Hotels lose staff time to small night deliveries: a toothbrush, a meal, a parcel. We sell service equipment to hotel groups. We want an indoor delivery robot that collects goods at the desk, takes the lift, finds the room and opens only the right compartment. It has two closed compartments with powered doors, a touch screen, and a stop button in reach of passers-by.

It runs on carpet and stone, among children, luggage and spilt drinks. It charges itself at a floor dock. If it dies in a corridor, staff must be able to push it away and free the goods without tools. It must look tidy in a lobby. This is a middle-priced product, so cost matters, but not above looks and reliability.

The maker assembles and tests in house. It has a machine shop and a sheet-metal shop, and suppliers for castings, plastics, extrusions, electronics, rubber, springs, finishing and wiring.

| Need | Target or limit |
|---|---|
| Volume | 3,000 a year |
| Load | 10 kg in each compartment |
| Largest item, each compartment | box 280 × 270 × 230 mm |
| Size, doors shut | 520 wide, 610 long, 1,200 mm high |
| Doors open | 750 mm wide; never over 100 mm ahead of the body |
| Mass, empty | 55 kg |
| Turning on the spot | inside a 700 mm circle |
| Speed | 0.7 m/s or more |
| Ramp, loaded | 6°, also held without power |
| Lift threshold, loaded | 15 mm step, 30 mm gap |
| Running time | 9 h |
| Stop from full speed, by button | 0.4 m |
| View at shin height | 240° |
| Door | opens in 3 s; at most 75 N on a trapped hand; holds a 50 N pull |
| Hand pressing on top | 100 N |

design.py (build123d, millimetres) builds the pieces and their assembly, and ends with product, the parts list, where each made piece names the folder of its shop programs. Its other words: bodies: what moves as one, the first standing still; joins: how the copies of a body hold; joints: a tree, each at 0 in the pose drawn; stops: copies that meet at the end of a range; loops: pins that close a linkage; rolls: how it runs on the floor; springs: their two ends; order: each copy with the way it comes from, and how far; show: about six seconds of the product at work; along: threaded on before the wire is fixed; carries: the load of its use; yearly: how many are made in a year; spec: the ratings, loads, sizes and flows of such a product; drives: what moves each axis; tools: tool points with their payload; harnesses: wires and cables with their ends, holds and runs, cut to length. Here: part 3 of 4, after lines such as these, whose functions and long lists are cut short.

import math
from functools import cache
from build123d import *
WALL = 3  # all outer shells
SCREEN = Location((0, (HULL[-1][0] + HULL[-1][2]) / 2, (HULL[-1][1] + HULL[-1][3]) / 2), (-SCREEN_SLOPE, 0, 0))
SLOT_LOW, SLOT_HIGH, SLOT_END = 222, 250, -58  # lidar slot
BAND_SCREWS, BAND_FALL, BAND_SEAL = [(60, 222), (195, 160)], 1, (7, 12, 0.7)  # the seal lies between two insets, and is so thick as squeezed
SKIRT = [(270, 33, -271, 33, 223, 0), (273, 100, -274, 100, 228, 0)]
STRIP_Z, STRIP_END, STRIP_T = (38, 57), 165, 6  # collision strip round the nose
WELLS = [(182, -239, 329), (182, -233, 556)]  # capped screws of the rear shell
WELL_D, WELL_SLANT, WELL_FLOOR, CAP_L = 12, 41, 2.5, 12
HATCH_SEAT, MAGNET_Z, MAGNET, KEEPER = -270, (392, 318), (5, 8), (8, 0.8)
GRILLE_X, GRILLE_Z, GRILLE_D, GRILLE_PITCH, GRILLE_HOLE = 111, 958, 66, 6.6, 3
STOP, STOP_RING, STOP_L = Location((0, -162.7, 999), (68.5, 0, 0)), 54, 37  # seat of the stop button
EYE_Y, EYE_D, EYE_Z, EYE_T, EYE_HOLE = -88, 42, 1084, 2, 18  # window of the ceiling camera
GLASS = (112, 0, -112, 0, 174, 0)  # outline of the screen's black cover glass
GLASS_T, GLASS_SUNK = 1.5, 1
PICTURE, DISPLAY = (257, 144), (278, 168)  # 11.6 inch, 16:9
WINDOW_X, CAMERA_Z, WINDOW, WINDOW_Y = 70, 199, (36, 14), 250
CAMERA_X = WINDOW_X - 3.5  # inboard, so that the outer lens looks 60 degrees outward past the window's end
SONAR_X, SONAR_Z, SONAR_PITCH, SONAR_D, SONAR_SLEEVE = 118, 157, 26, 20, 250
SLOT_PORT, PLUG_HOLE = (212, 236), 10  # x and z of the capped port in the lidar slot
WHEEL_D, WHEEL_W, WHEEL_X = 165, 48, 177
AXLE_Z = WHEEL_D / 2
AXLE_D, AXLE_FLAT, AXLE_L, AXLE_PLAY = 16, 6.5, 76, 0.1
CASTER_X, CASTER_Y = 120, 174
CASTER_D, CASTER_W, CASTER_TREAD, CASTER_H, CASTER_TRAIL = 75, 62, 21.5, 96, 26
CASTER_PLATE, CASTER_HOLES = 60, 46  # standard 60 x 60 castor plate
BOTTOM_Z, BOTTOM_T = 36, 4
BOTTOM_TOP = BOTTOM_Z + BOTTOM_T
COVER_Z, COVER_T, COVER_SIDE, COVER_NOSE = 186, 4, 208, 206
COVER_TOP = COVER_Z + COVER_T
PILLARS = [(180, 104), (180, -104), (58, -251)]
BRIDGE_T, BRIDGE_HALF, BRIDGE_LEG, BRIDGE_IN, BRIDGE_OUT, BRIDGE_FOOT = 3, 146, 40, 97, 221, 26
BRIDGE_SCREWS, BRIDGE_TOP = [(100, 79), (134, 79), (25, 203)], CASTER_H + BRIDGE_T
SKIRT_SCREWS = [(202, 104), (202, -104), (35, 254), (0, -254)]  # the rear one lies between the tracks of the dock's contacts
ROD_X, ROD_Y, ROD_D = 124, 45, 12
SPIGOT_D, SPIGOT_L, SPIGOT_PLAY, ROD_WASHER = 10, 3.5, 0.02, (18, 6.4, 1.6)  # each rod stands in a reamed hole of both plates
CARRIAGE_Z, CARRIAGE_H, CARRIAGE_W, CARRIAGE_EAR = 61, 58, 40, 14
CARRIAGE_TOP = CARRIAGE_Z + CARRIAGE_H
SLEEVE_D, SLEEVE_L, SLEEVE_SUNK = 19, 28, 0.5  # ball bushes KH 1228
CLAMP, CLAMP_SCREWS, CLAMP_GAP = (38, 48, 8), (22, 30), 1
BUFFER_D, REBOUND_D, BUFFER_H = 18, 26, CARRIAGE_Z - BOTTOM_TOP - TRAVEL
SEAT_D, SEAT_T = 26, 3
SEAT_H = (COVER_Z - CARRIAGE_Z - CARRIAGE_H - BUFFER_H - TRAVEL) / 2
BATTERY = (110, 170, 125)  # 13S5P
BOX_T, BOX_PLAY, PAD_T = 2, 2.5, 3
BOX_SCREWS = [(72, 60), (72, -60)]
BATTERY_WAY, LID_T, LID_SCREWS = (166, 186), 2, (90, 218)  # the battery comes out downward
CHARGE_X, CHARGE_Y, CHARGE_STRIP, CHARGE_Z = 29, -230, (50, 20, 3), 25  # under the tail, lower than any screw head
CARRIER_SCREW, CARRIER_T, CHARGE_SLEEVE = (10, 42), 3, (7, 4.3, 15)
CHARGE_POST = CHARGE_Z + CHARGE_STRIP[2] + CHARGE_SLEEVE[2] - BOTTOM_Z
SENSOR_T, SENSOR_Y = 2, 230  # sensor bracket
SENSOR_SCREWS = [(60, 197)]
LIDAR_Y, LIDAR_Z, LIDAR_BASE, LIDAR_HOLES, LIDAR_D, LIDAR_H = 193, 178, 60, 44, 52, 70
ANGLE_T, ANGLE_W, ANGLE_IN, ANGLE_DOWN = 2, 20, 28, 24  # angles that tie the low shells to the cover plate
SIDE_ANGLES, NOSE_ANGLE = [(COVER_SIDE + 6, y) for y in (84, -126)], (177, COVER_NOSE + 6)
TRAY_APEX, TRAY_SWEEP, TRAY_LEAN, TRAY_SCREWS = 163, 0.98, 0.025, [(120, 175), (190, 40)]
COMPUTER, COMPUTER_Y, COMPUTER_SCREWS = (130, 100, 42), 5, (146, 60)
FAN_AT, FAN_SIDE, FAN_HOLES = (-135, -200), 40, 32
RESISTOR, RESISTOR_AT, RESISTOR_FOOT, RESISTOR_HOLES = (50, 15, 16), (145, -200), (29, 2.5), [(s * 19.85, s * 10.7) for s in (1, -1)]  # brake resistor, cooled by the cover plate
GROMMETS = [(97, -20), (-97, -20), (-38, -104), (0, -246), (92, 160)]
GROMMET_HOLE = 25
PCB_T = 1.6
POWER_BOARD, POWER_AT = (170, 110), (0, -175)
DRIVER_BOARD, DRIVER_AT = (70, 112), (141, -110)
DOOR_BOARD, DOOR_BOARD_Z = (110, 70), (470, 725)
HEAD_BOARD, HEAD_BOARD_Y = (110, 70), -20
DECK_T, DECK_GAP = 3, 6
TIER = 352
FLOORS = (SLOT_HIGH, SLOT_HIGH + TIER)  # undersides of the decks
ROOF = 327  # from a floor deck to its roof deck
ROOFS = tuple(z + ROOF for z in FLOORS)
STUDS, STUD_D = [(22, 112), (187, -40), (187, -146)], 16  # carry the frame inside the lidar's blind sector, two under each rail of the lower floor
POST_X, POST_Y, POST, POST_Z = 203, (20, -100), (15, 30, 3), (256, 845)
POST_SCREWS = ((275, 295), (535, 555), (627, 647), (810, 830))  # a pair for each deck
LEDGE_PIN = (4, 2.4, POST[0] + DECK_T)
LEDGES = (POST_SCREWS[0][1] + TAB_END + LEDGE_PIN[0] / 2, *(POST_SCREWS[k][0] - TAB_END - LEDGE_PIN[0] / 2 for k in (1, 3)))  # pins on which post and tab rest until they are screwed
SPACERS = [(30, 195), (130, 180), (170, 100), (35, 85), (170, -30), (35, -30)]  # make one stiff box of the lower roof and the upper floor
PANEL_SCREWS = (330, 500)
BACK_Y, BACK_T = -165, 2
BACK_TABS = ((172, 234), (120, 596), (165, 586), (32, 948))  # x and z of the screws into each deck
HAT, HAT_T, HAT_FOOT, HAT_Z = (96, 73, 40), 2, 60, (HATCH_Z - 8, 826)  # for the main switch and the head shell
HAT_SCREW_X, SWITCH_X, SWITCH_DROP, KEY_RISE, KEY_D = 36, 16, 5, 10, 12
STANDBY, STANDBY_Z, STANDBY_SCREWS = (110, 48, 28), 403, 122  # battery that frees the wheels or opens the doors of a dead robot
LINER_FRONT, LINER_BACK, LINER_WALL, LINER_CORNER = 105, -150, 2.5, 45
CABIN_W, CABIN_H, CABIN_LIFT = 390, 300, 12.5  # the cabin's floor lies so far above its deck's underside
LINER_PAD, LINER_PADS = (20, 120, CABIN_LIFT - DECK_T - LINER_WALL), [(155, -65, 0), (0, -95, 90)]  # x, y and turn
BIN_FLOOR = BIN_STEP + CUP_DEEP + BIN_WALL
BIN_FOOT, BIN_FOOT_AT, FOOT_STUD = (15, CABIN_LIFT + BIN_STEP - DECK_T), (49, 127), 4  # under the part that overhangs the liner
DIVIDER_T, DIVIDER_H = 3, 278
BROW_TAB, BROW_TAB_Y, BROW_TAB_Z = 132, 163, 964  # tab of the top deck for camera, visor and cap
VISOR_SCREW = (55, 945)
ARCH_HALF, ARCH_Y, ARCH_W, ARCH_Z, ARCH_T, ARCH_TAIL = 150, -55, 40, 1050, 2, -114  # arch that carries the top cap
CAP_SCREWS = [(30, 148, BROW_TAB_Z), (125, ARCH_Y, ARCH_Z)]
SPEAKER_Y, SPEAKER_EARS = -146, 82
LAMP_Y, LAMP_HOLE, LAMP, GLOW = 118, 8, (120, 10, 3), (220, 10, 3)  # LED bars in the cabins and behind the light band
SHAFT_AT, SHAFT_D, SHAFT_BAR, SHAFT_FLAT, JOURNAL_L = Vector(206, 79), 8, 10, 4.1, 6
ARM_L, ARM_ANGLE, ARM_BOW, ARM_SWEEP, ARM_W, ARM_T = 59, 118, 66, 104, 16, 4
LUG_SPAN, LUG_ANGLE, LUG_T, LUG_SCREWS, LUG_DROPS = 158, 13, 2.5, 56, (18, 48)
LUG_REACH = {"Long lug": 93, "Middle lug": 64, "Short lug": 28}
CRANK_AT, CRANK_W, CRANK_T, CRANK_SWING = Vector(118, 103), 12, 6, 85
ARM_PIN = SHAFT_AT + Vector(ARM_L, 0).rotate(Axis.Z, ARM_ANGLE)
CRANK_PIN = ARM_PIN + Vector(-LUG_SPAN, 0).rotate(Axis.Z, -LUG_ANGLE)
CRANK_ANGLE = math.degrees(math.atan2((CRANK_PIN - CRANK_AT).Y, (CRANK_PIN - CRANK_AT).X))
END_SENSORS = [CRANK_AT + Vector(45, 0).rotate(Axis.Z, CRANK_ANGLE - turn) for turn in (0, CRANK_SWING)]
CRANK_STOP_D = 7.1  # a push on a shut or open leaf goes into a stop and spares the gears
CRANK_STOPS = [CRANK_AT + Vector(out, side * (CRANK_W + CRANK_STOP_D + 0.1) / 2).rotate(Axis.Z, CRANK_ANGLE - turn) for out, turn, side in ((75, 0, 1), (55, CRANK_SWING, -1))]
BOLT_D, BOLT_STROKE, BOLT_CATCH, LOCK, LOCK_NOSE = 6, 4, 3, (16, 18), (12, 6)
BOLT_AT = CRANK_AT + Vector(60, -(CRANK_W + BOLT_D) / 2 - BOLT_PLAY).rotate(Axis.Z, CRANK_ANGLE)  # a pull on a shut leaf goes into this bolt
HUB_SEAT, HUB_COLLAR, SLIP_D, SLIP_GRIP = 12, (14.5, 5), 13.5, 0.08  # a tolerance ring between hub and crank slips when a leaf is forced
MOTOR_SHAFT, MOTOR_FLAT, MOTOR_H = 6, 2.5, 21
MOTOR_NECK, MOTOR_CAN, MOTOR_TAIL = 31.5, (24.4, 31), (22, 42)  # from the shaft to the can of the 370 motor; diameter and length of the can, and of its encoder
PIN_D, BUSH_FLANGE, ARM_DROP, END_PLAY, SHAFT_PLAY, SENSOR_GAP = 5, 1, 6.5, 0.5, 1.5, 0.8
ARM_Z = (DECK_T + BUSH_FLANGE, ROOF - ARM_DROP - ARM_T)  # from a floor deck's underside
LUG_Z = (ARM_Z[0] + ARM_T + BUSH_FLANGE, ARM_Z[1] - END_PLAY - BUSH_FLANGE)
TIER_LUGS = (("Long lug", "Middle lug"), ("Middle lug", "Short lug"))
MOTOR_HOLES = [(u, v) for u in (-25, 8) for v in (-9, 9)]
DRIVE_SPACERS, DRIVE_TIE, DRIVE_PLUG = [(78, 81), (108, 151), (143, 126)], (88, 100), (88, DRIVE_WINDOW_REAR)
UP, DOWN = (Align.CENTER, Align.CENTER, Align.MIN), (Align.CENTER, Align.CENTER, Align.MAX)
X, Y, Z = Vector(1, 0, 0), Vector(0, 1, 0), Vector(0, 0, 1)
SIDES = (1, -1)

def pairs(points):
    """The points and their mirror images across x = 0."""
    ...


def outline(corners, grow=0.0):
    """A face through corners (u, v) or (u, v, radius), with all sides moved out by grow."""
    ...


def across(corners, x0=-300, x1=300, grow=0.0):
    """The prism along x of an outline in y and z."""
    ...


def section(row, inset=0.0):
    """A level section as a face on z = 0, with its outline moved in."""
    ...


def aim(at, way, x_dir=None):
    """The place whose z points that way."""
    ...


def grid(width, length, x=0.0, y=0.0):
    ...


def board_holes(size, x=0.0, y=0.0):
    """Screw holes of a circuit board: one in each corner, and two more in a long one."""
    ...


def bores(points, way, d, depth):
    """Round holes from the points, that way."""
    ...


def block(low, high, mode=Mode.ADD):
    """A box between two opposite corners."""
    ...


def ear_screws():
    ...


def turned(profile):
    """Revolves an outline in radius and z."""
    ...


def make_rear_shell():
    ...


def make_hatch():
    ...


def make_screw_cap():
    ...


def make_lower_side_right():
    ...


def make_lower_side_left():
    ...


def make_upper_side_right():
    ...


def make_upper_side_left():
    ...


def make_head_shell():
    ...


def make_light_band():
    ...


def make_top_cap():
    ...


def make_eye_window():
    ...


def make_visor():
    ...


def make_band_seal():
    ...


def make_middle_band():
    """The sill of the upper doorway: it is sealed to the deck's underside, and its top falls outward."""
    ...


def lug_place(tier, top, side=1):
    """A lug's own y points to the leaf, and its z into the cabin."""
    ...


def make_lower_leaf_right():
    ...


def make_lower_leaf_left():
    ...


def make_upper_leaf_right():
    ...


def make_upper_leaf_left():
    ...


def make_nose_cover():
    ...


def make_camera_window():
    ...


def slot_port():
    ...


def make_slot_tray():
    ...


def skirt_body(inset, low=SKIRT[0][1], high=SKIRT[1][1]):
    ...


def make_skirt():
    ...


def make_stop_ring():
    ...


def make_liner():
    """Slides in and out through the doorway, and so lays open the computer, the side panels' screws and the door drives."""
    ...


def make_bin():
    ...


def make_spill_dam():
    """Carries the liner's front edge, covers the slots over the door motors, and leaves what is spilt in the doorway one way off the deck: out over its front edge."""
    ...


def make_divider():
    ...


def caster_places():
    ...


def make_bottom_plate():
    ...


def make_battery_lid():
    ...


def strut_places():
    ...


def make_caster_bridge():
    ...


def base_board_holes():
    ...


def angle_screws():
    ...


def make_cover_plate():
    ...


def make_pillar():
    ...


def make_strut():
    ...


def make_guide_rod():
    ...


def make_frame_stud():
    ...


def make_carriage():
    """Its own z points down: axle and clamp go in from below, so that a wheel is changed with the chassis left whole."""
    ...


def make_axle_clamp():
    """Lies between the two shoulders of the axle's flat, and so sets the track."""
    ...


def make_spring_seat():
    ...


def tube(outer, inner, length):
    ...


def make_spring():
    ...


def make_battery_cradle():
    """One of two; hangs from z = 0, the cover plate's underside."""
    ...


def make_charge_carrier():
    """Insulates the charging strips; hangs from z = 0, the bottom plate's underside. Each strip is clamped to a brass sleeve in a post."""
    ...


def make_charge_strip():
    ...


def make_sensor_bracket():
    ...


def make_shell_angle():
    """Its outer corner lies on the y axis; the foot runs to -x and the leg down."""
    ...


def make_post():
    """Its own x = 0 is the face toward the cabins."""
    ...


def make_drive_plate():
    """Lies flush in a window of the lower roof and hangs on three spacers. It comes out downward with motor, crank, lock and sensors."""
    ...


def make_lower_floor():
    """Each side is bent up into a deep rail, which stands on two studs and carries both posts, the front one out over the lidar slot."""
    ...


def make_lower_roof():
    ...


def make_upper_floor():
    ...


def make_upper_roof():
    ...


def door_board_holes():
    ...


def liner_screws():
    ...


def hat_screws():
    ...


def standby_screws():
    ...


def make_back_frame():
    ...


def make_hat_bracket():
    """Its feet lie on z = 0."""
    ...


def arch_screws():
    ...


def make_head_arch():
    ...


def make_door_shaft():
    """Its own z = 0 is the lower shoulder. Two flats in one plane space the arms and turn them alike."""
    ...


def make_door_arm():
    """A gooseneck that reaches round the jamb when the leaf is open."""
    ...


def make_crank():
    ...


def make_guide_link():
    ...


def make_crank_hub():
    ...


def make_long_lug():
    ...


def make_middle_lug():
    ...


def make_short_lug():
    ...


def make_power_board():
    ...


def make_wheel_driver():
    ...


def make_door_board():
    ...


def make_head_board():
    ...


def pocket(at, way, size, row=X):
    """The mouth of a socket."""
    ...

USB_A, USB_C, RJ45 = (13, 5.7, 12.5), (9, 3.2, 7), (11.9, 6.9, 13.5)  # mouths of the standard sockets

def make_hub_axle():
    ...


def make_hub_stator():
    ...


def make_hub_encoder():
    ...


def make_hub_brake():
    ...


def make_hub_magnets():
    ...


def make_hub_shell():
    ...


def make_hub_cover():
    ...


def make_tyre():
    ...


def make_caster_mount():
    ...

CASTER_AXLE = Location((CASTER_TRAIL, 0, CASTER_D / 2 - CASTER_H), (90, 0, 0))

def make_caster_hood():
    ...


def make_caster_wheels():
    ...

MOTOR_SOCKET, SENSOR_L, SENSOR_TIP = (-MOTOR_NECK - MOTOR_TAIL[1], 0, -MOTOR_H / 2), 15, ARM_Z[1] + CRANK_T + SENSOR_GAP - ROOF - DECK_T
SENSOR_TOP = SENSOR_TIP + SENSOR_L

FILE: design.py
# The door motor's own z = 0 is its mounting face, and the motor lies at -x
def make_door_motor():
    with BuildPart() as motor:
        with BuildSketch():
            with Locations((-8.5, 0)):
                RectangleRounded(46, 32, 3)
        extrude(amount=-MOTOR_H)
        Cylinder(5, 0.8, align=UP)
        with Locations(aim((-MOTOR_NECK, 0, -MOTOR_H / 2), -X)):
            for d, length in (MOTOR_CAN, MOTOR_TAIL):
                Cylinder(d / 2, length, align=UP)
        pocket(MOTOR_SOCKET, -X, (14, 4.7, 5), Y)
        bores([(0, 0, 1)], -Z, MOTOR_SHAFT + 0.1, MOTOR_H - 1)
        bores([(u, v, 0) for u, v in MOTOR_HOLES], -Z, 3, 5)
    return motor.part


def make_door_motor_shaft():
    r = MOTOR_SHAFT / 2
    with BuildPart() as shaft:
        turned([(0, 2.1 - MOTOR_H), (r, 2.1 - MOTOR_H), (r, 13.6), (r - 0.4, 14), (0, 14)])
        block((MOTOR_FLAT, -r, 2), (r, r, 14), Mode.SUBTRACT)
    return shaft.part


LOCK_LEAD, BOLT_TIP = (0, -LOCK[0] / 2, 10), ARM_Z[1] + CRANK_T - BOLT_CATCH - ROOF - DECK_T


# The lock's own z = 0 is the top of the roof deck; its coil and spring are left out
def make_door_lock():
    bore, nose = BOLT_D / 2 + 0.03, LOCK_NOSE[0] / 2
    with BuildPart() as lock:
        turned([(bore, -LOCK_NOSE[1]), (nose - 0.5, -LOCK_NOSE[1]), (nose, 0.5 - LOCK_NOSE[1]), (nose, 0), (LOCK[0] / 2, 0), (LOCK[0] / 2, LOCK[1], 1), (0, LOCK[1]), (0, 11 + BOLT_STROKE), (bore + 1, 11 + BOLT_STROKE), (bore + 1, 8), (bore, 8)])
    return lock.part


def make_lock_bolt():
    r = BOLT_D / 2
    with BuildPart() as bolt:
        turned([(0, BOLT_TIP), (r - 0.5, BOLT_TIP), (r, BOLT_TIP + 0.5), (r, 8), (r + 1, 8), (r + 1, 11), (0, 11)])
    return bolt.part


def make_end_sensor():
    """Inductive, M5, with its lock nut on z = 0."""
    with BuildPart() as sensor:
        with BuildSketch():
            RegularPolygon(4, 6, major_radius=False)
        extrude(amount=2.5)
        with Locations((0, 0, SENSOR_TOP)):
            Cylinder(2.5, SENSOR_L, align=DOWN)
    return sensor.part


def rounded_box(size, radius):
    with BuildPart() as box:
        with BuildSketch():
            RectangleRounded(*size[:2], radius)
        extrude(amount=size[2])
    return box.part


def make_battery():
    return rounded_box(BATTERY, 6)


def make_battery_pad():
    return rounded_box((BATTERY[0] - 20, BATTERY[1] - 30, PAD_T), 5)  # drawn as fitted, squeezed by a third


PORT_X, PORT_Z = 48, 12  # places of the computer's sockets
LIDAR_SOCKET, EYE_SOCKET = (0, -LIDAR_BASE / 2, COVER_TOP + PORT_Z - LIDAR_Z), (17, 0, 10)


def make_computer():
    width, length, high = COMPUTER
    with BuildPart() as computer:
        add(rounded_box(COMPUTER, 4))
        add(rounded_box((COMPUTER_SCREWS[0] + 14, COMPUTER_SCREWS[1] + 16, 2), 4))
        bores([(x, y, 0) for x, y in grid(*COMPUTER_SCREWS)], Z, 4.5, 2)
        with Locations((0, 0, high)):
            with GridLocations(8, 0, 15, 1):
                Box(5, length, 10, align=DOWN, mode=Mode.SUBTRACT)  # cooling fins
        for x, side, size in ((PORT_X, 1, USB_A), (-PORT_X, 1, USB_A), (0, 1, (10, 4.7, 5)), (0, -1, (7.1, 7.1, 6.5)), (PORT_X, -1, RJ45)):
            pocket((x, side * length / 2, PORT_Z), Y * side, size)
    return computer.part


def make_lidar():
    base = SLOT_LOW - WALL - 1 - LIDAR_Z
    with BuildPart() as lidar:
        add(rounded_box((LIDAR_BASE, LIDAR_BASE, base), 8))
        turned([(0, base), (LIDAR_D / 2, base), (LIDAR_D / 2 - 2.5, LIDAR_H, 2), (0, LIDAR_H)])
        bores([(x, y, 0) for x, y in grid(LIDAR_HOLES, LIDAR_HOLES)], Z, 3, 6)
        pocket(LIDAR_SOCKET, -Y, (10, 4.7, 5))
    return lidar.part


def camera(size, lenses):
    """Looks along its own z, and is screwed on by its back."""
    with BuildPart() as case:
        add(rounded_box(size, 5))
        bores([(x, 0, size[2]) for x in lenses], -Z, 7, 1)
        bores(pairs([(19, 0, 0)]), Z, 3, 6)
        pocket((0, 0, 0), -Z, USB_C)
    return case.part


def make_stereo_camera():
    return camera((48, 22, 16), (-10, 0, 10))


def make_depth_camera():
    return camera((80, 22, 28), (-25, 0, 25))


def make_ceiling_camera():
    with BuildPart() as case:
        add(rounded_box((34, 34, 16), 3))
        Cylinder(7, EYE_Z - 1 - ARCH_Z, align=UP)
        bores(pairs([(12, 0, 0)]), Z, 3, 6)
        pocket(EYE_SOCKET, X, USB_C, Y)
    return case.part


def make_sonar():
    with BuildPart() as sonar:
        add(rounded_box((54, 26, 14), 4))
        with GridLocations(SONAR_PITCH, 0, 2, 1):
            Cylinder(SONAR_D / 2, 27, align=UP)
        bores(pairs([(SONAR_PITCH / 2, 0, 27)]), -Z, SONAR_D - 5, 1)
        bores(pairs([(19, 0, 0)]), Z, 3, 6)
        pocket((0, 0, 0), -Z, (10, 4.7, 5))
    return sonar.part


def make_collision_strip():
    with BuildPart() as strip:
        add(skirt_body(-STRIP_T, *STRIP_Z))
        add(skirt_body(-0.05), mode=Mode.SUBTRACT)
        split(bisect_by=Plane.XZ.offset(-STRIP_END), keep=Keep.BOTTOM)
    return strip.part


# The screen's own z = 0 is the cap's sloping face
SCREEN_BOX, SCREEN_PORT = (150, 90, 28), -19  # its computer, and the height of its sockets
SCREEN_FEED, SCREEN_PORTS = (-28, 10, -GLASS_SUNK - SCREEN_BOX[2]), (0, -28, 28)


def make_screen_glass():
    with BuildPart() as glass:
        extrude(Pos(0, 0, -GLASS_SUNK) * section(GLASS), amount=GLASS_T)
        Box(*PICTURE, 10, mode=Mode.SUBTRACT)
    return glass.part


def make_screen_module():
    with BuildPart() as module:
        with Locations((0, 0, -GLASS_SUNK)):
            Box(*PICTURE, GLASS_T, align=UP)
            Box(*DISPLAY, 7, align=DOWN)
            Box(*SCREEN_BOX, align=DOWN)
        with Locations(*[aim((-SCREEN_BOX[0] / 2, y, SCREEN_PORT), -X) for y in (-30, 0, 30)]):
            Cylinder(4.5, 55, align=UP)  # aerials for Wi-Fi, mobile data and the lift
        pocket(SCREEN_FEED, -Z, (22.8, 6, 6.5))
        for y, size in zip(SCREEN_PORTS, (RJ45, USB_A, USB_A)):
            pocket((SCREEN_BOX[0] / 2, y, SCREEN_PORT), X, size, Y)
    return module.part


def make_speaker():
    """Sounds toward its own +z, with the face of its gasket on z = 0."""
    with BuildPart() as speaker:
        with BuildSketch():
            Circle(GRILLE_D / 2 + 1)
            SlotCenterToCenter(SPEAKER_EARS, 11)
        extrude(amount=-1.5)
        turned([(0, -1), (30, -1), (24, -17), (21, -17), (21, -30), (0, -30)])
        add(Solid.make_cone(29, 9, 12, Plane((0, 0, 0), z_dir=-Z)), mode=Mode.SUBTRACT)
        bores(pairs([(SPEAKER_EARS / 2, 0, 0)]), -Z, 4.6, 2)
        block((-7, 22, -17), (7, 30, -15))  # tag board
    return speaker.part


# The stop button's own z = 0 is the face of its ring
def make_stop_body():
    with BuildPart() as body:
        turned([(9, 7), (14.7, 7, 1.2), (14.7, 0), (11, 0), (11, -14), (10.2, -14), (10.2, -30), (0, -30), (0, 0), (9, 0)])
        for s in SIDES:  # 2.8 mm tabs
            block((s * 4 - 0.4, -1.4, -30), (s * 4 + 0.4, 1.4, -STOP_L))
    return body.part


def make_stop_head():
    with BuildPart() as button:
        turned([(0, 4), (8.9, 4), (8.9, 11.5), (15, 11.5, 1), (15, 21, 5), (0, 21)])
    return button.part


def make_main_switch():
    with BuildPart() as switch:
        turned([(0, 2), (11.5, 2, 1), (11.5, 0), (10, 0), (10, -HAT_T), (10.5, -HAT_T), (9.6, -8), (9.6, -17), (0, -17)])
        add(across([(-7, 2), (7, 2), (7, 6), (0, 3.5), (-7, 3)], -5, 5))
        for s in SIDES:
            block((-2.4, s * 3.5 - 0.4, -17), (2.4, s * 3.5 + 0.4, -25))
    return switch.part


KEY_L, STANDBY_SOCKET = 26, (30, -STANDBY[1] / 2, 15)


def make_release_switch():
    """The panel's face lies on z = 0. Turned one way it frees the wheels, and the other way it opens the doors; the key comes out in the middle."""
    r = KEY_D / 2
    with BuildPart() as switch:
        turned([(0, 2.5), (r + 1.2, 2.5, 1), (r + 1.2, 0), (r, 0), (r, -12), (r - 0.7, -12), (r - 0.7, 5 - KEY_L), (0, 5 - KEY_L)])
        block((-0.6, -3, -6), (0.6, 3, 3), Mode.SUBTRACT)
        for x in (-3.5, 0, 3.5):
            block((x - 0.25, -1, 5 - KEY_L), (x + 0.25, 1, -KEY_L))
    return switch.part


def make_standby_battery():
    with BuildPart() as pack:
        add(rounded_box(STANDBY, 4))
        add(rounded_box((STANDBY_SCREWS + 12, 16, 2), 4))
        Box(STANDBY[0] - 20, STANDBY[1], 3, align=UP, mode=Mode.SUBTRACT)  # it stands on a foot at each end
        bores(pairs([(STANDBY_SCREWS / 2, 0, 0)]), Z, 4.5, 2)
        pocket(STANDBY_SOCKET, -Y, (7.8, 6, 6.5))
    return pack.part


def make_charge_socket():
    """The panel's back lies on z = 0."""
    with BuildPart() as socket:
        turned([(6.6, 11.5), (8, 11.5), (8, 0), (9.5, 0), (9.5, -2.5), (8, -2.5), (8, -7.5), (0, -7.5), (0, 1), (6.6, 1)])
        with Locations((3.8, 0, -12), (-3.8, 0, -12)):
            Cylinder(1, 21.5, align=UP)
    return socket.part


def make_fan_frame():
    with BuildPart() as frame:
        add(rounded_box((FAN_SIDE, FAN_SIDE, 10), 3))
        bores([(0, 0, 0)], Z, FAN_SIDE - 2, 10)
        Cylinder(10, 1.5, align=UP)
        Cylinder(1.5, 8, align=UP)
        with PolarLocations(14.5, 4):
            Box(10, 2, 1.5, align=UP)
        bores([(x, y, 0) for x, y in grid(FAN_HOLES, FAN_HOLES)], Z, 3.4, 10)
    return frame.part


def make_fan_rotor():
    with BuildPart() as rotor:
        turned([(1.55, 1.7), (10, 1.7), (10, 9.5), (0, 9.5), (0, 8.05), (1.55, 8.05)])
        with Locations((0, 0, 5.6)):
            with PolarLocations(13, 7):
                Box(9.5, 9, 0.8, rotation=(35, 0, 0))
    return rotor.part


def make_brake_resistor():
    with BuildPart() as resistor:
        Box(*RESISTOR, align=UP)
        fillet(resistor.edges().filter_by(Axis.X).group_by(Axis.Z)[-1], 4)
        Box(RESISTOR[0], *RESISTOR_FOOT, align=UP)
        bores([(x, y, 0) for x, y in RESISTOR_HOLES], Z, 3.2, RESISTOR_FOOT[1])
    return resistor.part


def make_grommet():
    r = GROMMET_HOLE / 2
    with BuildPart() as grommet:
        turned([(r - 2.5, -2.5, 1), (r - 0.4, -2.5), (r + 0.8, -0.6), (r + 0.8, 0), (r, 0), (r, COVER_T), (r + 2.5, COVER_T), (r + 2.5, COVER_T + 2, 1), (r - 2.5, COVER_T + 2, 1)])
    return grommet.part


def make_hole_plug():
    r = PLUG_HOLE / 2 - 0.05
    with BuildPart() as plug:
        turned([(0, 1.5), (6.5, 1.2), (6.5, 0), (r, 0), (r, -WALL), (r + 0.35, -WALL - 0.8), (r - 0.5, -9), (r - 1.05, -9), (r - 1.05, 0), (0, 0)])
        with Locations((0, 0, -0.8)):
            with PolarLocations(r, 4):
                Box(r, 1.4, 9, align=DOWN, mode=Mode.SUBTRACT)
    return plug.part


def disc(d, length):
    with BuildPart() as slug:
        Cylinder(d / 2, length, align=UP)
    return slug.part


def make_hatch_magnet():
    return disc(MAGNET[0] - 0.06, MAGNET[1])


def make_hatch_keeper():
    return disc(*KEEPER)


def make_bin_foot():
    with BuildPart() as foot:
        Cylinder(BIN_FOOT[0] / 2, BIN_FOOT[1], align=UP)
        Cylinder(2, FOOT_STUD, align=DOWN)
    return foot.part


SPACER_L, SPACER_THREAD = TIER - ROOF, 9.5


def make_deck_spacer():
    """Blind, so that nothing runs through the upper floor."""
    with BuildPart() as spacer:
        Cylinder(CRANK_STOP_D / 2, SPACER_L, align=UP)  # self-clinching: the sheet flows into a groove under the head, which is left out
        bores([(0, 0, SPACER_L)], -Z, 4, SPACER_THREAD)
    return spacer.part

def make_lead_bush():
    return flanged_bush(LAMP_HOLE - 2, 4, 12)


def flanged_bush(bore, length, flange):
    """The flange stands on z = 0."""
    with BuildPart() as bush:
        turned([(bore / 2 + 0.03, BUSH_FLANGE), (flange / 2, BUSH_FLANGE), (flange / 2, 0), (bore / 2 + 1, 0), (bore / 2 + 1, BUSH_FLANGE + 0.3 - length), (bore / 2 + 0.7, BUSH_FLANGE - length), (bore / 2 + 0.03, BUSH_FLANGE - length)])
    return bush.part


def hexagon(flats, low, high, mode=Mode.ADD):
    add(Solid.extrude(Pos(0, 0, low) * outline([tuple(Vector(flats / math.sqrt(3), 0).rotate(Axis.Z, 60 * k))[:2] for k in range(6)]), Z * (high - low)), mode=mode)


PIN_SHOULDER = 6


def make_link_pin():
    """Its neck is pressed into a floor deck from below, up to its head."""
    r, neck, top = PIN_D / 2, PIN_D / 2 + 0.04, ARM_Z[0] + ARM_T
    with BuildPart() as pin:
        turned([(0, -0.6), (4, -0.6), (4, 0), (neck, 0), (neck, DECK_T - 0.5), (r, DECK_T), (r, top - 0.5), (r - 0.5, top), (0, top)])
    return pin.part


def make_pivot_screw():
    """A shoulder screw; z = 0 is the end of the shoulder."""
    with BuildPart() as pin:
        turned([(0, -4), (1.6, -4), (2, -3.6), (2, 0), (PIN_D / 2, 0), (PIN_D / 2, PIN_SHOULDER), (4.5, PIN_SHOULDER), (4.5, PIN_SHOULDER + 2.5), (0, PIN_SHOULDER + 2.5)])
        hexagon(2.5, PIN_SHOULDER + 0.5, PIN_SHOULDER + 3, Mode.SUBTRACT)
    return pin.part


def ring_nut(flats, d, high):
    with BuildPart() as nut:
        hexagon(flats, 0, high)
        Hole(d / 2)
    return nut.part


HEADS = {"ISO7380 M3": (5.7, 1.65), "ISO7380 M4": (7.6, 2.2), "ISO7380 M5": (9.5, 2.75), "ISO7380 M6": (10.5, 3.3), "ISO4762 M6": (10, 6), "ISO4017 M5": (8, 3.5), "ISO10642 M4": (9, 2.5), "TAPPING 2.9": (5.5, 2.4), "TAPPING 3.5": (6.6, 2.9), "TAPPING 4.2": (8, 3.5)}
CLINCH = {"M4": (5.4, 7.9), "M5": (6.4, 8.7)}


@cache
def standard(name):
    """A standard fastener by its name."""
    kind, size = name.split()
    thread, _, length = size.partition("x")
    r, length = float(thread.lstrip("M")) / 2, float(length or 0)
    wide, high = HEADS.get(f"{kind} {thread}", (0, 0))
    shank = [(0, -length), (0.2 * r, -length), (r, 1.6 * r - length)] if kind == "TAPPING" else [(0, -length), (0.8 * r, -length), (r, 0.2 * r - length)]
    with BuildPart() as part:
        if kind == "ISO7380":
            turned([*shank, (r, 0), (wide / 2, 0), (wide / 2, 0.3 * high), (0.3 * wide, high, 0.25 * wide), (0, high)])
            hexagon(1.25 * r, 0.3 * high, high, Mode.SUBTRACT)
        elif kind == "ISO4762":
            turned([*shank, (r, 0), (wide / 2, 0), (wide / 2, high, 0.5), (0, high)])
            hexagon(5, high / 2, high, Mode.SUBTRACT)
        elif kind == "ISO4017":
            turned([*shank, (r, 0), (0, 0)])
            hexagon(wide, 0, high)
        elif kind == "ISO10642":
            turned([*shank, (r, -high), (wide / 2, 0), (0, 0)])
            hexagon(2.5, -1.7, 0, Mode.SUBTRACT)
        elif kind == "ISO4026":
            turned([*shank, (r, 0), (0, 0)])
            hexagon(1.5, -2, 0, Mode.SUBTRACT)
        elif kind == "TAPPING":
            turned([*shank, (r, 0), (wide / 2, 0), (wide / 2, high, high / 2), (0, high)])
            hexagon(1.3 * r, high / 2, high, Mode.SUBTRACT)
        elif kind == "CLINCH":
            neck, body = CLINCH[thread]
            turned([(r, -0.9), (neck / 2, -0.9), (neck / 2, 0), (body / 2, 0), (body / 2, 2), (r, 2)])
        elif kind == "STANDOFF":
            add(tube({"M3": 4.2, "M4": CRANK_STOP_D}[thread], 2 * r, length))
        elif kind == "ISO7089":
            add(tube(9, 4.3, WASHER_T))
        else:
            add(ring_nut(7, 2 * r, NUT_H))
    return part.part


# ---------------------------------------------------------------- places of the copies
def level(points, z, way=Z):
    """Places at one height, with their own z that way."""
    return [aim((x, y, z), way, X) for x, y, *_ in points]


def upright(points, y, way=-Y):
    """Places in an upright plane, from x and z."""
    return [aim((p[0], y, p[-1]), way, X) for p in points]


def on_posts(x, heights, outward):
    return [aim((s * x, y, z), X * (s * outward)) for s in SIDES for y in POST_Y for z in heights]


def within(name, *spots):
    """The same spots on every copy of a piece."""
    return [place * spot for place in PLACES[name] for spot in spots]


FLIP = Rot(Y=180)
DOORS = [(tier, s) for tier in (0, 1) for s in SIDES]
LUGS = {name: [(k, top) for k, (tier, _) in enumerate(DOORS) for top in (0, 1) if TIER_LUGS[tier][top] == name] for name in LUG_REACH}
RODS = grid(2 * ROD_X, 2 * ROD_Y)
BACK_FACE, STANDOFF_L, NUT_H, WASHER_T = BACK_Y - BACK_T, 12, 3.2, 0.8
DECKS = ("Lower floor", "Lower roof", "Upper floor", "Upper roof")
LEAVES = ("Lower leaf right", "Lower leaf left", "Upper leaf right", "Upper leaf left")
SIDE_PANELS = ("Lower side right", "Lower side left", "Upper side right", "Upper side left")
BUILT_IN_PLACE = (*DECKS, *LEAVES, *SIDE_PANELS, "Rear shell", "Hatch", "Head shell", "Light band", "Top cap", "Visor", "Middle band", "Band seal", "Nose cover", "Slot tray", "Skirt", "Collision strip", "Sensor bracket", "Head arch")

PLACES = {name: [Location()] for name in BUILT_IN_PLACE}
PLACES |= dict.fromkeys(("Hub axle", "Hub stator", "Hub shell", "Hub cover", "Tyre"), [aim((s * WHEEL_X, 0, AXLE_Z), X * s, -Z) for s in SIDES])
PLACES |= {
    "Bottom plate": [Pos(0, 0, BOTTOM_Z)],
    "Caster bridge": [Pos(0, 0, BOTTOM_TOP) * Rot(Z=turn) for turn in (0, 180)],
    "Bridge screw": level([(x, s * y) for x, y in pairs(BRIDGE_SCREWS) for s in SIDES], BOTTOM_Z, -Z),
    "Bridge nut": [place for s in SIDES for points, z in ((BRIDGE_SCREWS, BOTTOM_TOP + BRIDGE_T), (grid(CASTER_HOLES, CASTER_HOLES, CASTER_X, CASTER_Y), BRIDGE_TOP)) for place in level([(x, s * y) for x, y in pairs(points)], z)],
    "Bracket nut": level(pairs(SENSOR_SCREWS), CASTER_H, -Z),
    "Strut": level(strut_places(), BRIDGE_TOP),
    "Caster mount": level(caster_places(), CASTER_H),
    "Pillar": level(pairs(PILLARS), BOTTOM_TOP),
    "Guide rod": level(RODS, BOTTOM_TOP - SPIGOT_L),
    "Rod washer": level(RODS, BOTTOM_Z, -Z) + level(RODS, COVER_TOP),
    "Bottom screw": level(pairs(PILLARS), BOTTOM_Z, -Z) + level(RODS, BOTTOM_Z - ROD_WASHER[2], -Z) + level(strut_places(), CASTER_H, -Z),
    "Cover screw": level(pairs(PILLARS) + strut_places(), COVER_TOP) + level(RODS, COVER_TOP + ROD_WASHER[2]),
    "Charge carrier": [Pos(0, CHARGE_Y, BOTTOM_Z)],
    "Carrier screw": level(pairs([(CARRIER_SCREW[0], CHARGE_Y + CARRIER_SCREW[1])]), BOTTOM_Z - CARRIER_T, -Z),
    "Charge strip": level(pairs([(CHARGE_X, CHARGE_Y)]), CHARGE_Z),
    "Carriage": level(pairs([(ROD_X, 0)]), CARRIAGE_TOP, -Z),
    "Guide sleeve": [aim((x, y, z - s * (SLEEVE_SUNK + SLEEVE_L)), Z * s, X) for x, y in RODS for z, s in zip((CARRIAGE_TOP, CARRIAGE_Z), SIDES)],
    "Axle clamp": level(pairs([(ROD_X, 0)]), AXLE_Z - AXLE_FLAT, -Z),
    "Rebound buffer": level(RODS, BOTTOM_TOP),
    "Bump buffer": level(RODS, COVER_Z - SEAT_H, -Z),
    "Spring seat": level(RODS, CARRIAGE_TOP) + level(RODS, COVER_Z, -Z),
    "Spring": level(RODS, CARRIAGE_TOP + SEAT_T),
    "Cover plate": [Pos(0, 0, COVER_Z)],
    "Battery cradle": [Pos(0, 0, COVER_Z) * Rot(Z=turn) for turn in (0, 180)],
    "Battery": [Pos(0, 0, COVER_Z - PAD_T - BATTERY[2])],
    "Battery pad": [Pos(0, 0, COVER_Z - PAD_T)],
    "Cradle screw": level(pairs(BOX_SCREWS), COVER_Z - BOX_T, -Z),
    "Battery lid": [Pos(0, 0, BOTTOM_Z - LID_T)],
    "Lid screw": level(grid(*LID_SCREWS), BOTTOM_Z - LID_T, -Z),
    "Frame stud": level(pairs(STUDS), COVER_TOP),
    "Stud screw": level(pairs(STUDS), COVER_Z, -Z),
    "Floor screw": level(pairs(STUDS), FLOORS[0] + DECK_T),
    "Grommet": level(GROMMETS, COVER_Z),
    "Hole plug": [*level([at for at in angle_screws() if at[1] > 0], SLOT_LOW), Location(slot_port())],
    "Base standoff": level(base_board_holes(), COVER_Z),
    "Power board": level([POWER_AT], COVER_Z + STANDOFF_L),
    "Wheel driver": level(pairs([DRIVER_AT]), COVER_Z + STANDOFF_L),
    "Computer": [Pos(0, COMPUTER_Y, COVER_TOP)],
    "Computer screw": level(grid(*COMPUTER_SCREWS, 0, COMPUTER_Y), COVER_TOP + 2),
    "Brake resistor": level([RESISTOR_AT], COVER_TOP),
    "Fan frame": level([FAN_AT], COVER_TOP),
    "Fan rotor": level([FAN_AT], COVER_TOP),
    "Fan screw": level(grid(FAN_HOLES, FAN_HOLES, *FAN_AT), COVER_TOP + 10),
    "Lidar": [Pos(0, LIDAR_Y, LIDAR_Z)],
    "Lidar screw": level(grid(LIDAR_HOLES, LIDAR_HOLES, 0, LIDAR_Y), LIDAR_Z - SENSOR_T, -Z),
    "Stereo camera": upright(pairs([(CAMERA_X, CAMERA_Z)]), SENSOR_Y, Y),
    "Sonar": upright(pairs([(SONAR_X, SONAR_Z)]), SENSOR_Y, Y),
    "Camera window": upright(pairs([(WINDOW_X, CAMERA_Z)]), WINDOW_Y, Y),
    "Shell angle": [Pos(x, y, COVER_TOP + ANGLE_T) * Rot(Z=turn) for (x, y), turn in zip(pairs([*SIDE_ANGLES, NOSE_ANGLE]), (0, 180, 0, 180, 90, 90))],
    "Post": [Pos(s * POST_X, y) * Rot(Z=90 - 90 * s) for s in SIDES for y in POST_Y],
    "Post nut": [place for pair in POST_SCREWS for place in on_posts(POST_X - DECK_T, pair, -1)],
    "Post screw": [place for pair in POST_SCREWS for place in on_posts(POST_X + POST[2], pair, 1)],
    "Panel screw": on_posts(POST_X + POST[0] - POST[2], PANEL_SCREWS, -1),
    "Ear screw": [aim(at, X * at[0]) for at in ear_screws()],
    "Back frame": upright([(0, 0)], BACK_Y),
    "Deck nut": upright(pairs(BACK_TABS), BACK_Y + DECK_T, Y),
    "Back screw": upright(pairs(BACK_TABS), BACK_FACE),
    "Back nut": upright(pairs(WELLS) + hat_screws() + standby_screws(), BACK_Y, Y),
    "Back standoff": upright(door_board_holes(), BACK_Y),
    "Door board": upright([(0, z) for z in DOOR_BOARD_Z], BACK_Y - STANDOFF_L),
    "Roof standoff": level(board_holes(HEAD_BOARD, 0, HEAD_BOARD_Y), ROOFS[1]),
    "Head board": [Pos(0, HEAD_BOARD_Y, ROOFS[1] + STANDOFF_L)],
    "Hat bracket": upright([(0, z) for z in HAT_Z], BACK_FACE),
    "Hat screw": upright(hat_screws(), BACK_FACE - HAT_T),
    "Main switch": upright([(SWITCH_X, HAT_Z[0] - SWITCH_DROP)], BACK_FACE - HAT[1]),
    "Release switch": upright([(0, HAT_Z[0] + KEY_RISE)], BACK_FACE - HAT[1]),
    "Release nut": upright([(0, HAT_Z[0] + KEY_RISE)], BACK_FACE - HAT[1] + HAT_T, Y),
    "Standby battery": upright([(0, STANDBY_Z)], BACK_FACE),
    "Standby screw": upright(standby_screws(), BACK_FACE - 2),
    "Charge socket": upright([(-SWITCH_X, HAT_Z[0] - SWITCH_DROP)], BACK_FACE - HAT[1] + HAT_T),
    "Head nut": upright(pairs([(HAT_SCREW_X, HAT_Z[1])]), BACK_FACE - HAT[1] + HAT_T, Y),
    "Head screw": upright(pairs([(HAT_SCREW_X, HAT_Z[1])]), BACK_FACE - HAT[1] - WALL),
    "Rear screw": upright(pairs(WELLS), BACK_FACE - WELL_FLOOR),
    "Screw cap": [aim(at, -Y, X * math.copysign(1, at[0])) for at in pairs(WELLS)],
    "Hatch magnet": upright([(0, z) for z in MAGNET_Z], HATCH_SEAT, Y),
    "Hatch keeper": upright([(0, z) for z in MAGNET_Z], HATCH_SEAT),
    "Liner": [Pos(0, 0, z + CABIN_LIFT) for z in FLOORS],
    "Liner screw": upright(liner_screws(), BACK_FACE),
    "Cabin lamp": [Pos(0, LAMP_Y, z) * FLIP for z in ROOFS],
    "Lead bush": [Pos(0, LAMP_Y, z + DECK_T) for z in ROOFS],
    "Band screw": level(pairs(BAND_SCREWS), FLOORS[1] + DECK_T),
    "Visor screw": upright(pairs([VISOR_SCREW]), BROW_TAB_Y - DECK_T),
    "Depth camera": upright([(0, VISOR_SCREW[1])], BROW_TAB_Y, Y),
    "Cap screw": [aim((x, y, z - t), -Z) for spot, t in zip(CAP_SCREWS, (DECK_T, ARCH_T)) for x, y, z in pairs([spot])],
    "Arch nut": level(arch_screws(), ROOFS[1], -Z),
    "Arch screw": level(arch_screws(), ROOFS[1] + DECK_T + ARCH_T),
    "Ceiling camera": [Pos(0, EYE_Y, ARCH_Z)],
    "Ceiling screw": level(pairs([(12, EYE_Y)]), ARCH_Z - ARCH_T, -Z),
    "Eye window": [Pos(0, EYE_Y, EYE_Z)],
    "Band lamp": upright([(0, ARCH_Z - 12)], ARCH_TAIL),
    "Screen glass": [SCREEN],
    "Screen module": [SCREEN],
    "Speaker": upright(pairs([(GRILLE_X, GRILLE_Z)]), SPEAKER_Y),
    "Stop ring": [STOP],
    "Stop nut": [STOP * Pos(0, 0, -8)],
    "Door shaft": [Pos(s * SHAFT_AT.X, SHAFT_AT.Y, FLOORS[tier] + ARM_Z[0]) * Rot(Z=90 + s * (ARM_ANGLE - 90)) for tier, s in DOORS],
    "Door arm": [Pos(s * SHAFT_AT.X, SHAFT_AT.Y, FLOORS[tier] + z + ARM_T / 2) * Rot(Y=90 - 90 * s) * Rot(Z=ARM_ANGLE) * Pos(0, 0, -ARM_T / 2) for tier, s in DOORS for z in ARM_Z],
    "Crank": [Pos(s * CRANK_AT.X, CRANK_AT.Y, FLOORS[tier] + ARM_Z[1]) * Rot(Z=90 + s * (CRANK_ANGLE - 90)) for tier, s in DOORS],
    "Door lock": [Pos(s * BOLT_AT.X, BOLT_AT.Y, ROOFS[tier] + DECK_T) for tier, s in DOORS],
    "Deck spacer": level(pairs(SPACERS + DRIVE_SPACERS), FLOORS[1] + DECK_T, -Z),
    "Drive plate": [Pos(0, 0, ROOFS[0]), Pos(0, 0, ROOFS[0] + DECK_T) * FLIP],
    "Drive screw": level([(s * x, y) for s in SIDES for x, y in DRIVE_SPACERS], ROOFS[0], -Z),
    "Spacer screw": level(pairs(SPACERS), ROOFS[0], -Z),
    "Ledge pin": [place for z in LEDGES for place in on_posts(POST_X - DECK_T, [z], 1)],
    "Door motor": [aim((s * CRANK_AT.X, CRANK_AT.Y, ROOFS[tier] + DECK_T), -Z, Y) for tier, s in DOORS],
    "End sensor": [Pos(s * at.X, at.Y, ROOFS[tier] + DECK_T) for tier, s in DOORS for at in END_SENSORS],
    "Crank stop": [Pos(s * at.X, at.Y, ROOFS[tier] + DECK_T) * FLIP for tier, s in DOORS for at in CRANK_STOPS],
    "Pivot bush": [aim((s * at.X, at.Y, FLOORS[tier] + LUG_Z[top]), Z * (2 * top - 1)) for tier, s in DOORS for at in (ARM_PIN, CRANK_PIN) for top in (0, 1)],
}
PLACES |= {name: [lug_place(DOORS[k][0], top, DOORS[k][1]) for k, top in lugs] for name, lugs in LUGS.items()}
PLACES |= dict.fromkeys(("Stop body", "Stop head"), within("Stop ring", Pos(0, 0, 1)))
PLACES |= {
    "Caster hood": within("Caster mount", Rot(Z=-90)),
    "Caster wheels": within("Caster mount", Rot(Z=-90) * CASTER_AXLE),
    "Caster screw": within("Caster mount", *level(grid(CASTER_HOLES, CASTER_HOLES), -2, -Z)),
    "Strip screw": within("Charge strip", FLIP),
    "Strip sleeve": within("Charge strip", Pos(0, 0, CHARGE_STRIP[2])),
    "Strip washer": [place for rise in (0, WASHER_T + NUT_H) for place in within("Charge strip", Pos(0, 0, BOTTOM_Z + CHARGE_POST - CHARGE_Z + rise))],
    "Strip nut": [place for rise in (WASHER_T, NUT_H + 2 * WASHER_T) for place in within("Charge strip", Pos(0, 0, BOTTOM_Z + CHARGE_POST - CHARGE_Z + rise))],  # the lug lies between two nuts
    "Clamp screw": within("Axle clamp", *level(grid(*CLAMP_SCREWS), CLAMP[2])),
    "Hub magnets": within("Hub axle", Pos(0, 0, -12)),
    "Hub encoder": within("Hub axle", Pos(0, 0, 2)),
    "Hub brake": within("Hub axle", Pos(0, 0, -17)),
    "Hub inner ring": within("Hub axle", Pos(0, 0, -22), Pos(0, 0, 10)),
    "Hub outer ring": within("Hub axle", Pos(0, 0, -22), Pos(0, 0, 10)),
    "Sensor screw": [place for name in ("Stereo camera", "Sonar") for place in within(name, *level(pairs([(19, 0)]), -SENSOR_T, -Z))],
    "Depth screw": within("Depth camera", *level(pairs([(19, 0)]), -DECK_T, -Z)),
    "Angle screw": within("Shell angle", Pos(-ANGLE_IN, 0)),
    "Shell screw": within("Shell angle", aim((-ANGLE_T, 0, -ANGLE_DOWN), -X)),
    "Base board screw": within("Base standoff", Pos(0, 0, STANDOFF_L + PCB_T)),
    "Door board screw": within("Back standoff", Pos(0, 0, STANDOFF_L + PCB_T)),
    "Head board screw": within("Roof standoff", Pos(0, 0, STANDOFF_L + PCB_T)),
    "Socket nut": within("Charge socket", Pos(0, 0, HAT_T)),
    "Resistor screw": within("Brake resistor", *level(RESISTOR_HOLES, RESISTOR_FOOT[1])),
    "Speaker screw": within("Speaker", *level(pairs([(SPEAKER_EARS / 2, 0)]), -1.5, -Z)),
    "Bin": PLACES["Liner"],
    "Liner pad": within("Liner", *(Pos(x, y, -LINER_WALL) * Rot(Z=turn) * FLIP for x, y, turn in pairs(LINER_PADS))),
    "Bin foot": within("Liner", *level(pairs([BIN_FOOT_AT]), DECK_T - CABIN_LIFT)),
    "Spill dam": [Pos(0, 0, z + DECK_T) for z in FLOORS],
    "Divider": within("Liner", aim((-DIVIDER_T / 2, 0, BIN_FLOOR), X, Y)),
    "Floor bush": within("Door shaft", Pos(0, 0, -BUSH_FLANGE)),
    "Roof bush": within("Door shaft", Pos(0, 0, ROOF - ARM_Z[0]) * FLIP),
    "Crank hub": PLACES["Crank"],
    "Tolerance ring": PLACES["Crank"],
    "Lock bolt": PLACES["Door lock"],
    "Guide link": within("Crank", Pos(0, 0, ARM_Z[0] - ARM_Z[1])),
    "Link bush": within("Crank", Pos(0, 0, ARM_Z[0] - ARM_Z[1]) * FLIP),
    "Link pin": within("Crank", Pos(0, 0, -ARM_Z[1])),
    "Door motor shaft": within("Crank", Pos(0, 0, ROOF + DECK_T - ARM_Z[1]) * FLIP),
    "Motor screw": within("Door motor", *level(MOTOR_HOLES, DECK_T)),
    "Crank screw": within("Crank", aim((-MOTOR_FLAT - 4, 0, CRANK_T + HUB_COLLAR[1] / 2), -X)),
    "Pivot screw": [place * Pos(0, 0, BUSH_FLANGE + END_PLAY * (k % 2)) * FLIP for k, place in enumerate(PLACES["Pivot bush"])],
    "Leaf screw": [lug_place(tier, top, s) * aim((e * LUG_SCREWS / 2, LUG_REACH[TIER_LUGS[tier][top]] - LUG_T, drop), -Y) for tier, s in DOORS for top in (0, 1) for e in SIDES for drop in LUG_DROPS],
}

# Machine screws have a locking patch
FASTENERS = {
    "ISO7380 M3x6": ("Lidar screw", "Sensor screw", "Ceiling screw", "Base board screw", "Door board screw", "Head board screw", "Motor screw", "Ear screw"),
    "ISO7380 M3x8": ("Depth screw", "Resistor screw"),
    "ISO7380 M3x16": ("Fan screw",),
    "ISO7380 M4x6": ("Lid screw", "Angle screw"),
    "ISO7380 M4x8": ("Bracket screw", "Cradle screw", "Computer screw", "Carrier screw", "Skirt screw", "Tray screw", "Back screw", "Hat screw", "Head screw", "Rear screw", "Arch screw", "Standby screw"),
    "ISO7380 M4x10": ("Spacer screw", "Drive screw"),
    "ISO7380 M5x8": ("Post screw",),
    "ISO7380 M5x10": ("Bridge screw",),
    "ISO7380 M6x16": ("Bottom screw", "Cover screw", "Stud screw", "Floor screw"),
    "ISO4762 M6x20": ("Clamp screw",),
    "ISO4017 M5x8": ("Caster screw",),
    "ISO10642 M4x30": ("Strip screw",),
    "ISO4026 M3x4": ("Crank screw",),
    "ISO7089 M4": ("Strip washer",),
    "ISO4032 M4": ("Strip nut",),
    "TAPPING 2.9x9.5": ("Panel screw",),
    "TAPPING 3.5x9.5": ("Shell screw",),
    "TAPPING 4.2x13": ("Liner screw", "Band screw", "Visor screw", "Cap screw", "Leaf screw", "Speaker screw"),
    "CLINCH M4": ("Deck nut", "Back nut", "Arch nut", "Head nut", "Bracket nut"),
    "CLINCH M5": ("Post nut", "Bridge nut"),
    "STANDOFF M3x12": ("Base standoff", "Back standoff", "Roof standoff"),
    "STANDOFF M4x12": ("Crank stop",),  # self-clinching: the sheet flows into a groove under the head, which is left out
}
SIZE_OF = {name: size for size, names in FASTENERS.items() for name in names}
PLACES |= {
    "Bracket screw": level(pairs(SENSOR_SCREWS), BRIDGE_TOP + SENSOR_T),
    "Skirt screw": level(pairs(SKIRT_SCREWS), SKIRT[0][1], -Z),
    "Tray screw": level(pairs(TRAY_SCREWS), COVER_TOP + WELL_FLOOR),
}


def copies(name, piece=None):
    """The piece, or the standard fastener of that name, at each of its places."""
    return [place * (standard(SIZE_OF[name]) if piece is None else piece) for place in PLACES[name]]


if __name__ == "__main__":
    assembly = Compound(
        children=[
            *copies("Lower floor", make_lower_floor()),  # Lower floor
            *copies("Lower roof", make_lower_roof()),  # Lower roof
            *copies("Upper floor", make_upper_floor()),  # Upper floor
            *copies("Upper roof", make_upper_roof()),  # Upper roof
            *copies("Lower leaf right", make_lower_leaf_right()),  # Lower leaf right
            *copies("Lower leaf left", make_lower_leaf_left()),  # Lower leaf left
            *copies("Upper leaf right", make_upper_leaf_right()),  # Upper leaf right
            *copies("Upper leaf left", make_upper_leaf_left()),  # Upper leaf left
            *copies("Lower side right", make_lower_side_right()),  # Lower side right
            *copies("Lower side left", make_lower_side_left()),  # Lower side left
            *copies("Upper side right", make_upper_side_right()),  # Upper side right
            *copies("Upper side left", make_upper_side_left()),  # Upper side left
            *copies("Rear shell", make_rear_shell()),  # Rear shell
            *copies("Hatch", make_hatch()),  # Hatch
            *copies("Head shell", make_head_shell()),  # Head shell
            *copies("Light band", make_light_band()),  # Light band
            *copies("Top cap", make_top_cap()),  # Top cap
            *copies("Visor", make_visor()),  # Visor
            *copies("Middle band", make_middle_band()),  # Middle band
            *copies("Nose cover", make_nose_cover()),  # Nose cover
            *copies("Slot tray", make_slot_tray()),  # Slot tray
            *copies("Skirt", make_skirt()),  # Skirt
            *copies("Collision strip", make_collision_strip()),  # Collision strip
            *copies("Sensor bracket", make_sensor_bracket()),  # Sensor bracket
            *copies("Head arch", make_head_arch()),  # Head arch
            *copies("Hub axle", make_hub_axle()),  # Hub axle
            *copies("Hub stator", make_hub_stator()),  # Hub stator
            *copies("Hub shell", make_hub_shell()),  # Hub shell
            *copies("Hub cover", make_hub_cover()),  # Hub cover
            *copies("Tyre", make_tyre()),  # Tyre
            *copies("Bottom plate", make_bottom_plate()),  # Bottom plate
            *copies("Caster bridge", make_caster_bridge()),  # Caster bridge
            *copies("Strut", make_strut()),  # Strut
            *copies("Caster mount", make_caster_mount()),  # Caster mount
            *copies("Pillar", make_pillar()),  # Pillar
            *copies("Guide rod", make_guide_rod()),  # Guide rod
            *copies("Rod washer", tube(*ROD_WASHER)),  # Rod washer
            *copies("Charge carrier", make_charge_carrier()),  # Charge carrier
            *copies("Charge strip", make_charge_strip()),  # Charge strip
            *copies("Strip sleeve", tube(*CHARGE_SLEEVE)),  # Strip sleeve
            *copies("Carriage", make_carriage()),  # Carriage
            *copies("Guide sleeve", tube(SLEEVE_D, ROD_D + 0.04, SLEEVE_L)),  # Guide sleeve
            *copies("Axle clamp", make_axle_clamp()),  # Axle clamp
            *copies("Rebound buffer", tube(REBOUND_D, ROD_D - 0.4, BUFFER_H)),  # Rebound buffer
            *copies("Bump buffer", tube(BUFFER_D, ROD_D - 0.4, BUFFER_H)),  # Bump buffer
            *copies("Spring seat", make_spring_seat()),  # Spring seat
            *copies("Spring", make_spring()),  # Spring
            *copies("Cover plate", make_cover_plate()),  # Cover plate
            *copies("Battery cradle", make_battery_cradle()),  # Battery cradle
            *copies("Battery", make_battery()),  # Battery
            *copies("Battery pad", make_battery_pad()),  # Battery pad
            *copies("Battery lid", make_battery_lid()),  # Battery lid
            *copies("Frame stud", make_frame_stud()),  # Frame stud
            *copies("Grommet", make_grommet()),  # Grommet
            *copies("Hole plug", make_hole_plug()),  # Hole plug
            *copies("Power board", make_power_board()),  # Power board
            *copies("Wheel driver", make_wheel_driver()),  # Wheel driver
            *copies("Computer", make_computer()),  # Computer
            *copies("Brake resistor", make_brake_resistor()),  # Brake resistor
            *copies("Fan frame", make_fan_frame()),  # Fan frame
            *copies("Fan rotor", make_fan_rotor()),  # Fan rotor
            *copies("Lidar", make_lidar()),  # Lidar
            *copies("Stereo camera", make_stereo_camera()),  # Stereo camera
            *copies("Sonar", make_sonar()),  # Sonar
            *copies("Camera window", make_camera_window()),  # Camera window
            *copies("Shell angle", make_shell_angle()),  # Shell angle
            *copies("Post", make_post()),  # Post
            *copies("Back frame", make_back_frame()),  # Back frame
            *copies("Door board", make_door_board()),  # Door board
            *copies("Head board", make_head_board()),  # Head board
            *copies("Hat bracket", make_hat_bracket()),  # Hat bracket
            *copies("Main switch", make_main_switch()),  # Main switch
            *copies("Charge socket", make_charge_socket()),  # Charge socket
            *copies("Screw cap", make_screw_cap()),  # Screw cap
            *copies("Hatch magnet", make_hatch_magnet()),  # Hatch magnet
            *copies("Hatch keeper", make_hatch_keeper()),  # Hatch keeper
            *copies("Liner", make_liner()),  # Liner
            *copies("Cabin lamp", rounded_box(LAMP, 1)),  # Cabin lamp
            *copies("Lead bush", make_lead_bush()),  # Lead bush
            *copies("Depth camera", make_depth_camera()),  # Depth camera
            *copies("Ceiling camera", make_ceiling_camera()),  # Ceiling camera
            *copies("Eye window", make_eye_window()),  # Eye window
            *copies("Band lamp", rounded_box(GLOW, 1)),  # Band lamp
            *copies("Screen glass", make_screen_glass()),  # Screen glass
            *copies("Screen module", make_screen_module()),  # Screen module
            *copies("Speaker", make_speaker()),  # Speaker
            *copies("Stop ring", make_stop_ring()),  # Stop ring
            *copies("Stop nut", ring_nut(26, 22, 4)),  # Stop nut
            *copies("Door shaft", make_door_shaft()),  # Door shaft
            *copies("Door arm", make_door_arm()),  # Door arm
            *copies("Crank", make_crank()),  # Crank
            *copies("Door motor", make_door_motor()),  # Door motor
            *copies("End sensor", make_end_sensor()),  # End sensor
            *copies("Pivot bush", flanged_bush(PIN_D, 5, 11)),  # Pivot bush
            *copies("Long lug", make_long_lug()),  # Long lug
            *copies("Middle lug", make_middle_lug()),  # Middle lug
            *copies("Short lug", make_short_lug()),  # Short lug
            *copies("Stop body", make_stop_body()),  # Stop body
            *copies("Stop head", make_stop_head()),  # Stop head
            *copies("Caster hood", make_caster_hood()),  # Caster hood
            *copies("Caster wheels", make_caster_wheels()),  # Caster wheels
            *copies("Hub magnets", make_hub_magnets()),  # Hub magnets
            *copies("Hub encoder", make_hub_encoder()),  # Hub encoder
            *copies("Hub brake", make_hub_brake()),  # Hub brake
            *copies("Hub inner ring", tube(22.8, 17, 10)),  # Hub inner ring
            *copies("Hub outer ring", tube(35, 23, 10)),  # Hub outer ring
            *copies("Socket nut", ring_nut(18, 16, 2)),  # Socket nut
            *copies("Bin", make_bin()),  # Bin
            *copies("Liner pad", rounded_box(LINER_PAD, 3)),  # Liner pad
            *copies("Bin foot", make_bin_foot()),  # Bin foot
            *copies("Spill dam", make_spill_dam()),  # Spill dam
            *copies("Divider", make_divider()),  # Divider
            *copies("Floor bush", flanged_bush(SHAFT_D, 5.5, 15)),  # Floor bush
            *copies("Roof bush", flanged_bush(SHAFT_D, 5.5, 15)),  # Roof bush
            *copies("Crank hub", make_crank_hub()),  # Crank hub
            *copies("Tolerance ring", tube(SLIP_D + SLIP_GRIP, HUB_SEAT - SLIP_GRIP, CRANK_T)),  # Tolerance ring
            *copies("Door lock", make_door_lock()),  # Door lock
            *copies("Lock bolt", make_lock_bolt()),  # Lock bolt

            *copies("Guide link", make_guide_link()),  # Guide link
            *copies("Link bush", flanged_bush(PIN_D, 5, 11)),  # Link bush
            *copies("Link pin", make_link_pin()),  # Link pin
            *copies("Ledge pin", tube(*LEDGE_PIN)),  # Ledge pin
            *copies("Band seal", make_band_seal()),  # Band seal
            *copies("Release switch", make_release_switch()),  # Release switch
            *copies("Release nut", ring_nut(14, KEY_D, 2)),  # Release nut
            *copies("Standby battery", make_standby_battery()),  # Standby battery
            *copies("Standby screw"),  # Standby screw
            *copies("Drive plate", make_drive_plate()),  # Drive plate
            *copies("Drive screw"),  # Drive screw
            *copies("Deck spacer", make_deck_spacer()),  # Deck spacer
            *copies("Spacer screw"),  # Spacer screw
            *copies("Door motor shaft", make_door_motor_shaft()),  # Door motor shaft
            *copies("Pivot screw", make_pivot_screw()),  # Pivot screw
            *copies("Bridge screw"),  # Bridge screw
            *copies("Bridge nut"),  # Bridge nut
            *copies("Bracket nut"),  # Bracket nut
            *copies("Bottom screw"),  # Bottom screw
            *copies("Cover screw"),  # Cover screw
            *copies("Carrier screw"),  # Carrier screw
            *copies("Cradle screw"),  # Cradle screw
            *copies("Lid screw"),  # Lid screw
            *copies("Stud screw"),  # Stud screw
            *copies("Floor screw"),  # Floor screw
            *copies("Base standoff"),  # Base standoff
            *copies("Computer screw"),  # Computer screw
            *copies("Fan screw"),  # Fan screw
            *copies("Resistor screw"),  # Resistor screw
            *copies("Lidar screw"),  # Lidar screw
            *copies("Post nut"),  # Post nut
            *copies("Post screw"),  # Post screw
            *copies("Panel screw"),  # Panel screw
            *copies("Ear screw"),  # Ear screw
            *copies("Deck nut"),  # Deck nut
            *copies("Back screw"),  # Back screw
            *copies("Back nut"),  # Back nut
            *copies("Back standoff"),  # Back standoff
            *copies("Roof standoff"),  # Roof standoff
            *copies("Hat screw"),  # Hat screw
            *copies("Head nut"),  # Head nut
            *copies("Head screw"),  # Head screw
            *copies("Rear screw"),  # Rear screw
            *copies("Liner screw"),  # Liner screw
            *copies("Band screw"),  # Band screw
            *copies("Visor screw"),  # Visor screw
            *copies("Cap screw"),  # Cap screw
            *copies("Arch nut"),  # Arch nut
            *copies("Arch screw"),  # Arch screw
            *copies("Ceiling screw"),  # Ceiling screw
            *copies("Crank stop"),  # Crank stop
            *copies("Caster screw"),  # Caster screw
            *copies("Strip screw"),  # Strip screw
            *copies("Strip washer"),  # Strip washer
            *copies("Strip nut"),  # Strip nut
            *copies("Clamp screw"),  # Clamp screw
            *copies("Sensor screw"),  # Sensor screw
            *copies("Depth screw"),  # Depth screw
            *copies("Angle screw"),  # Angle screw
            *copies("Shell screw"),  # Shell screw
            *copies("Base board screw"),  # Base board screw
            *copies("Door board screw"),  # Door board screw
            *copies("Head board screw"),  # Head board screw
            *copies("Speaker screw"),  # Speaker screw
            *copies("Motor screw"),  # Motor screw
            *copies("Crank screw"),  # Crank screw
            *copies("Leaf screw"),  # Leaf screw
            *copies("Bracket screw"),  # Bracket screw
            *copies("Skirt screw"),  # Skirt screw
            *copies("Tray screw"),  # Tray screw
        ]
    )


# ---------------------------------------------------------------- pieces
def every(*names):
    return [f"{name}-{k + 1}" for name in names for k in range(len(PLACES[name]))]


def share(k, count, *names):
    """The copies that belong to one of so many like sub-assemblies."""
    return [copy for name in names for i, copy in enumerate(every(name)) if i * count // len(PLACES[name]) == k]
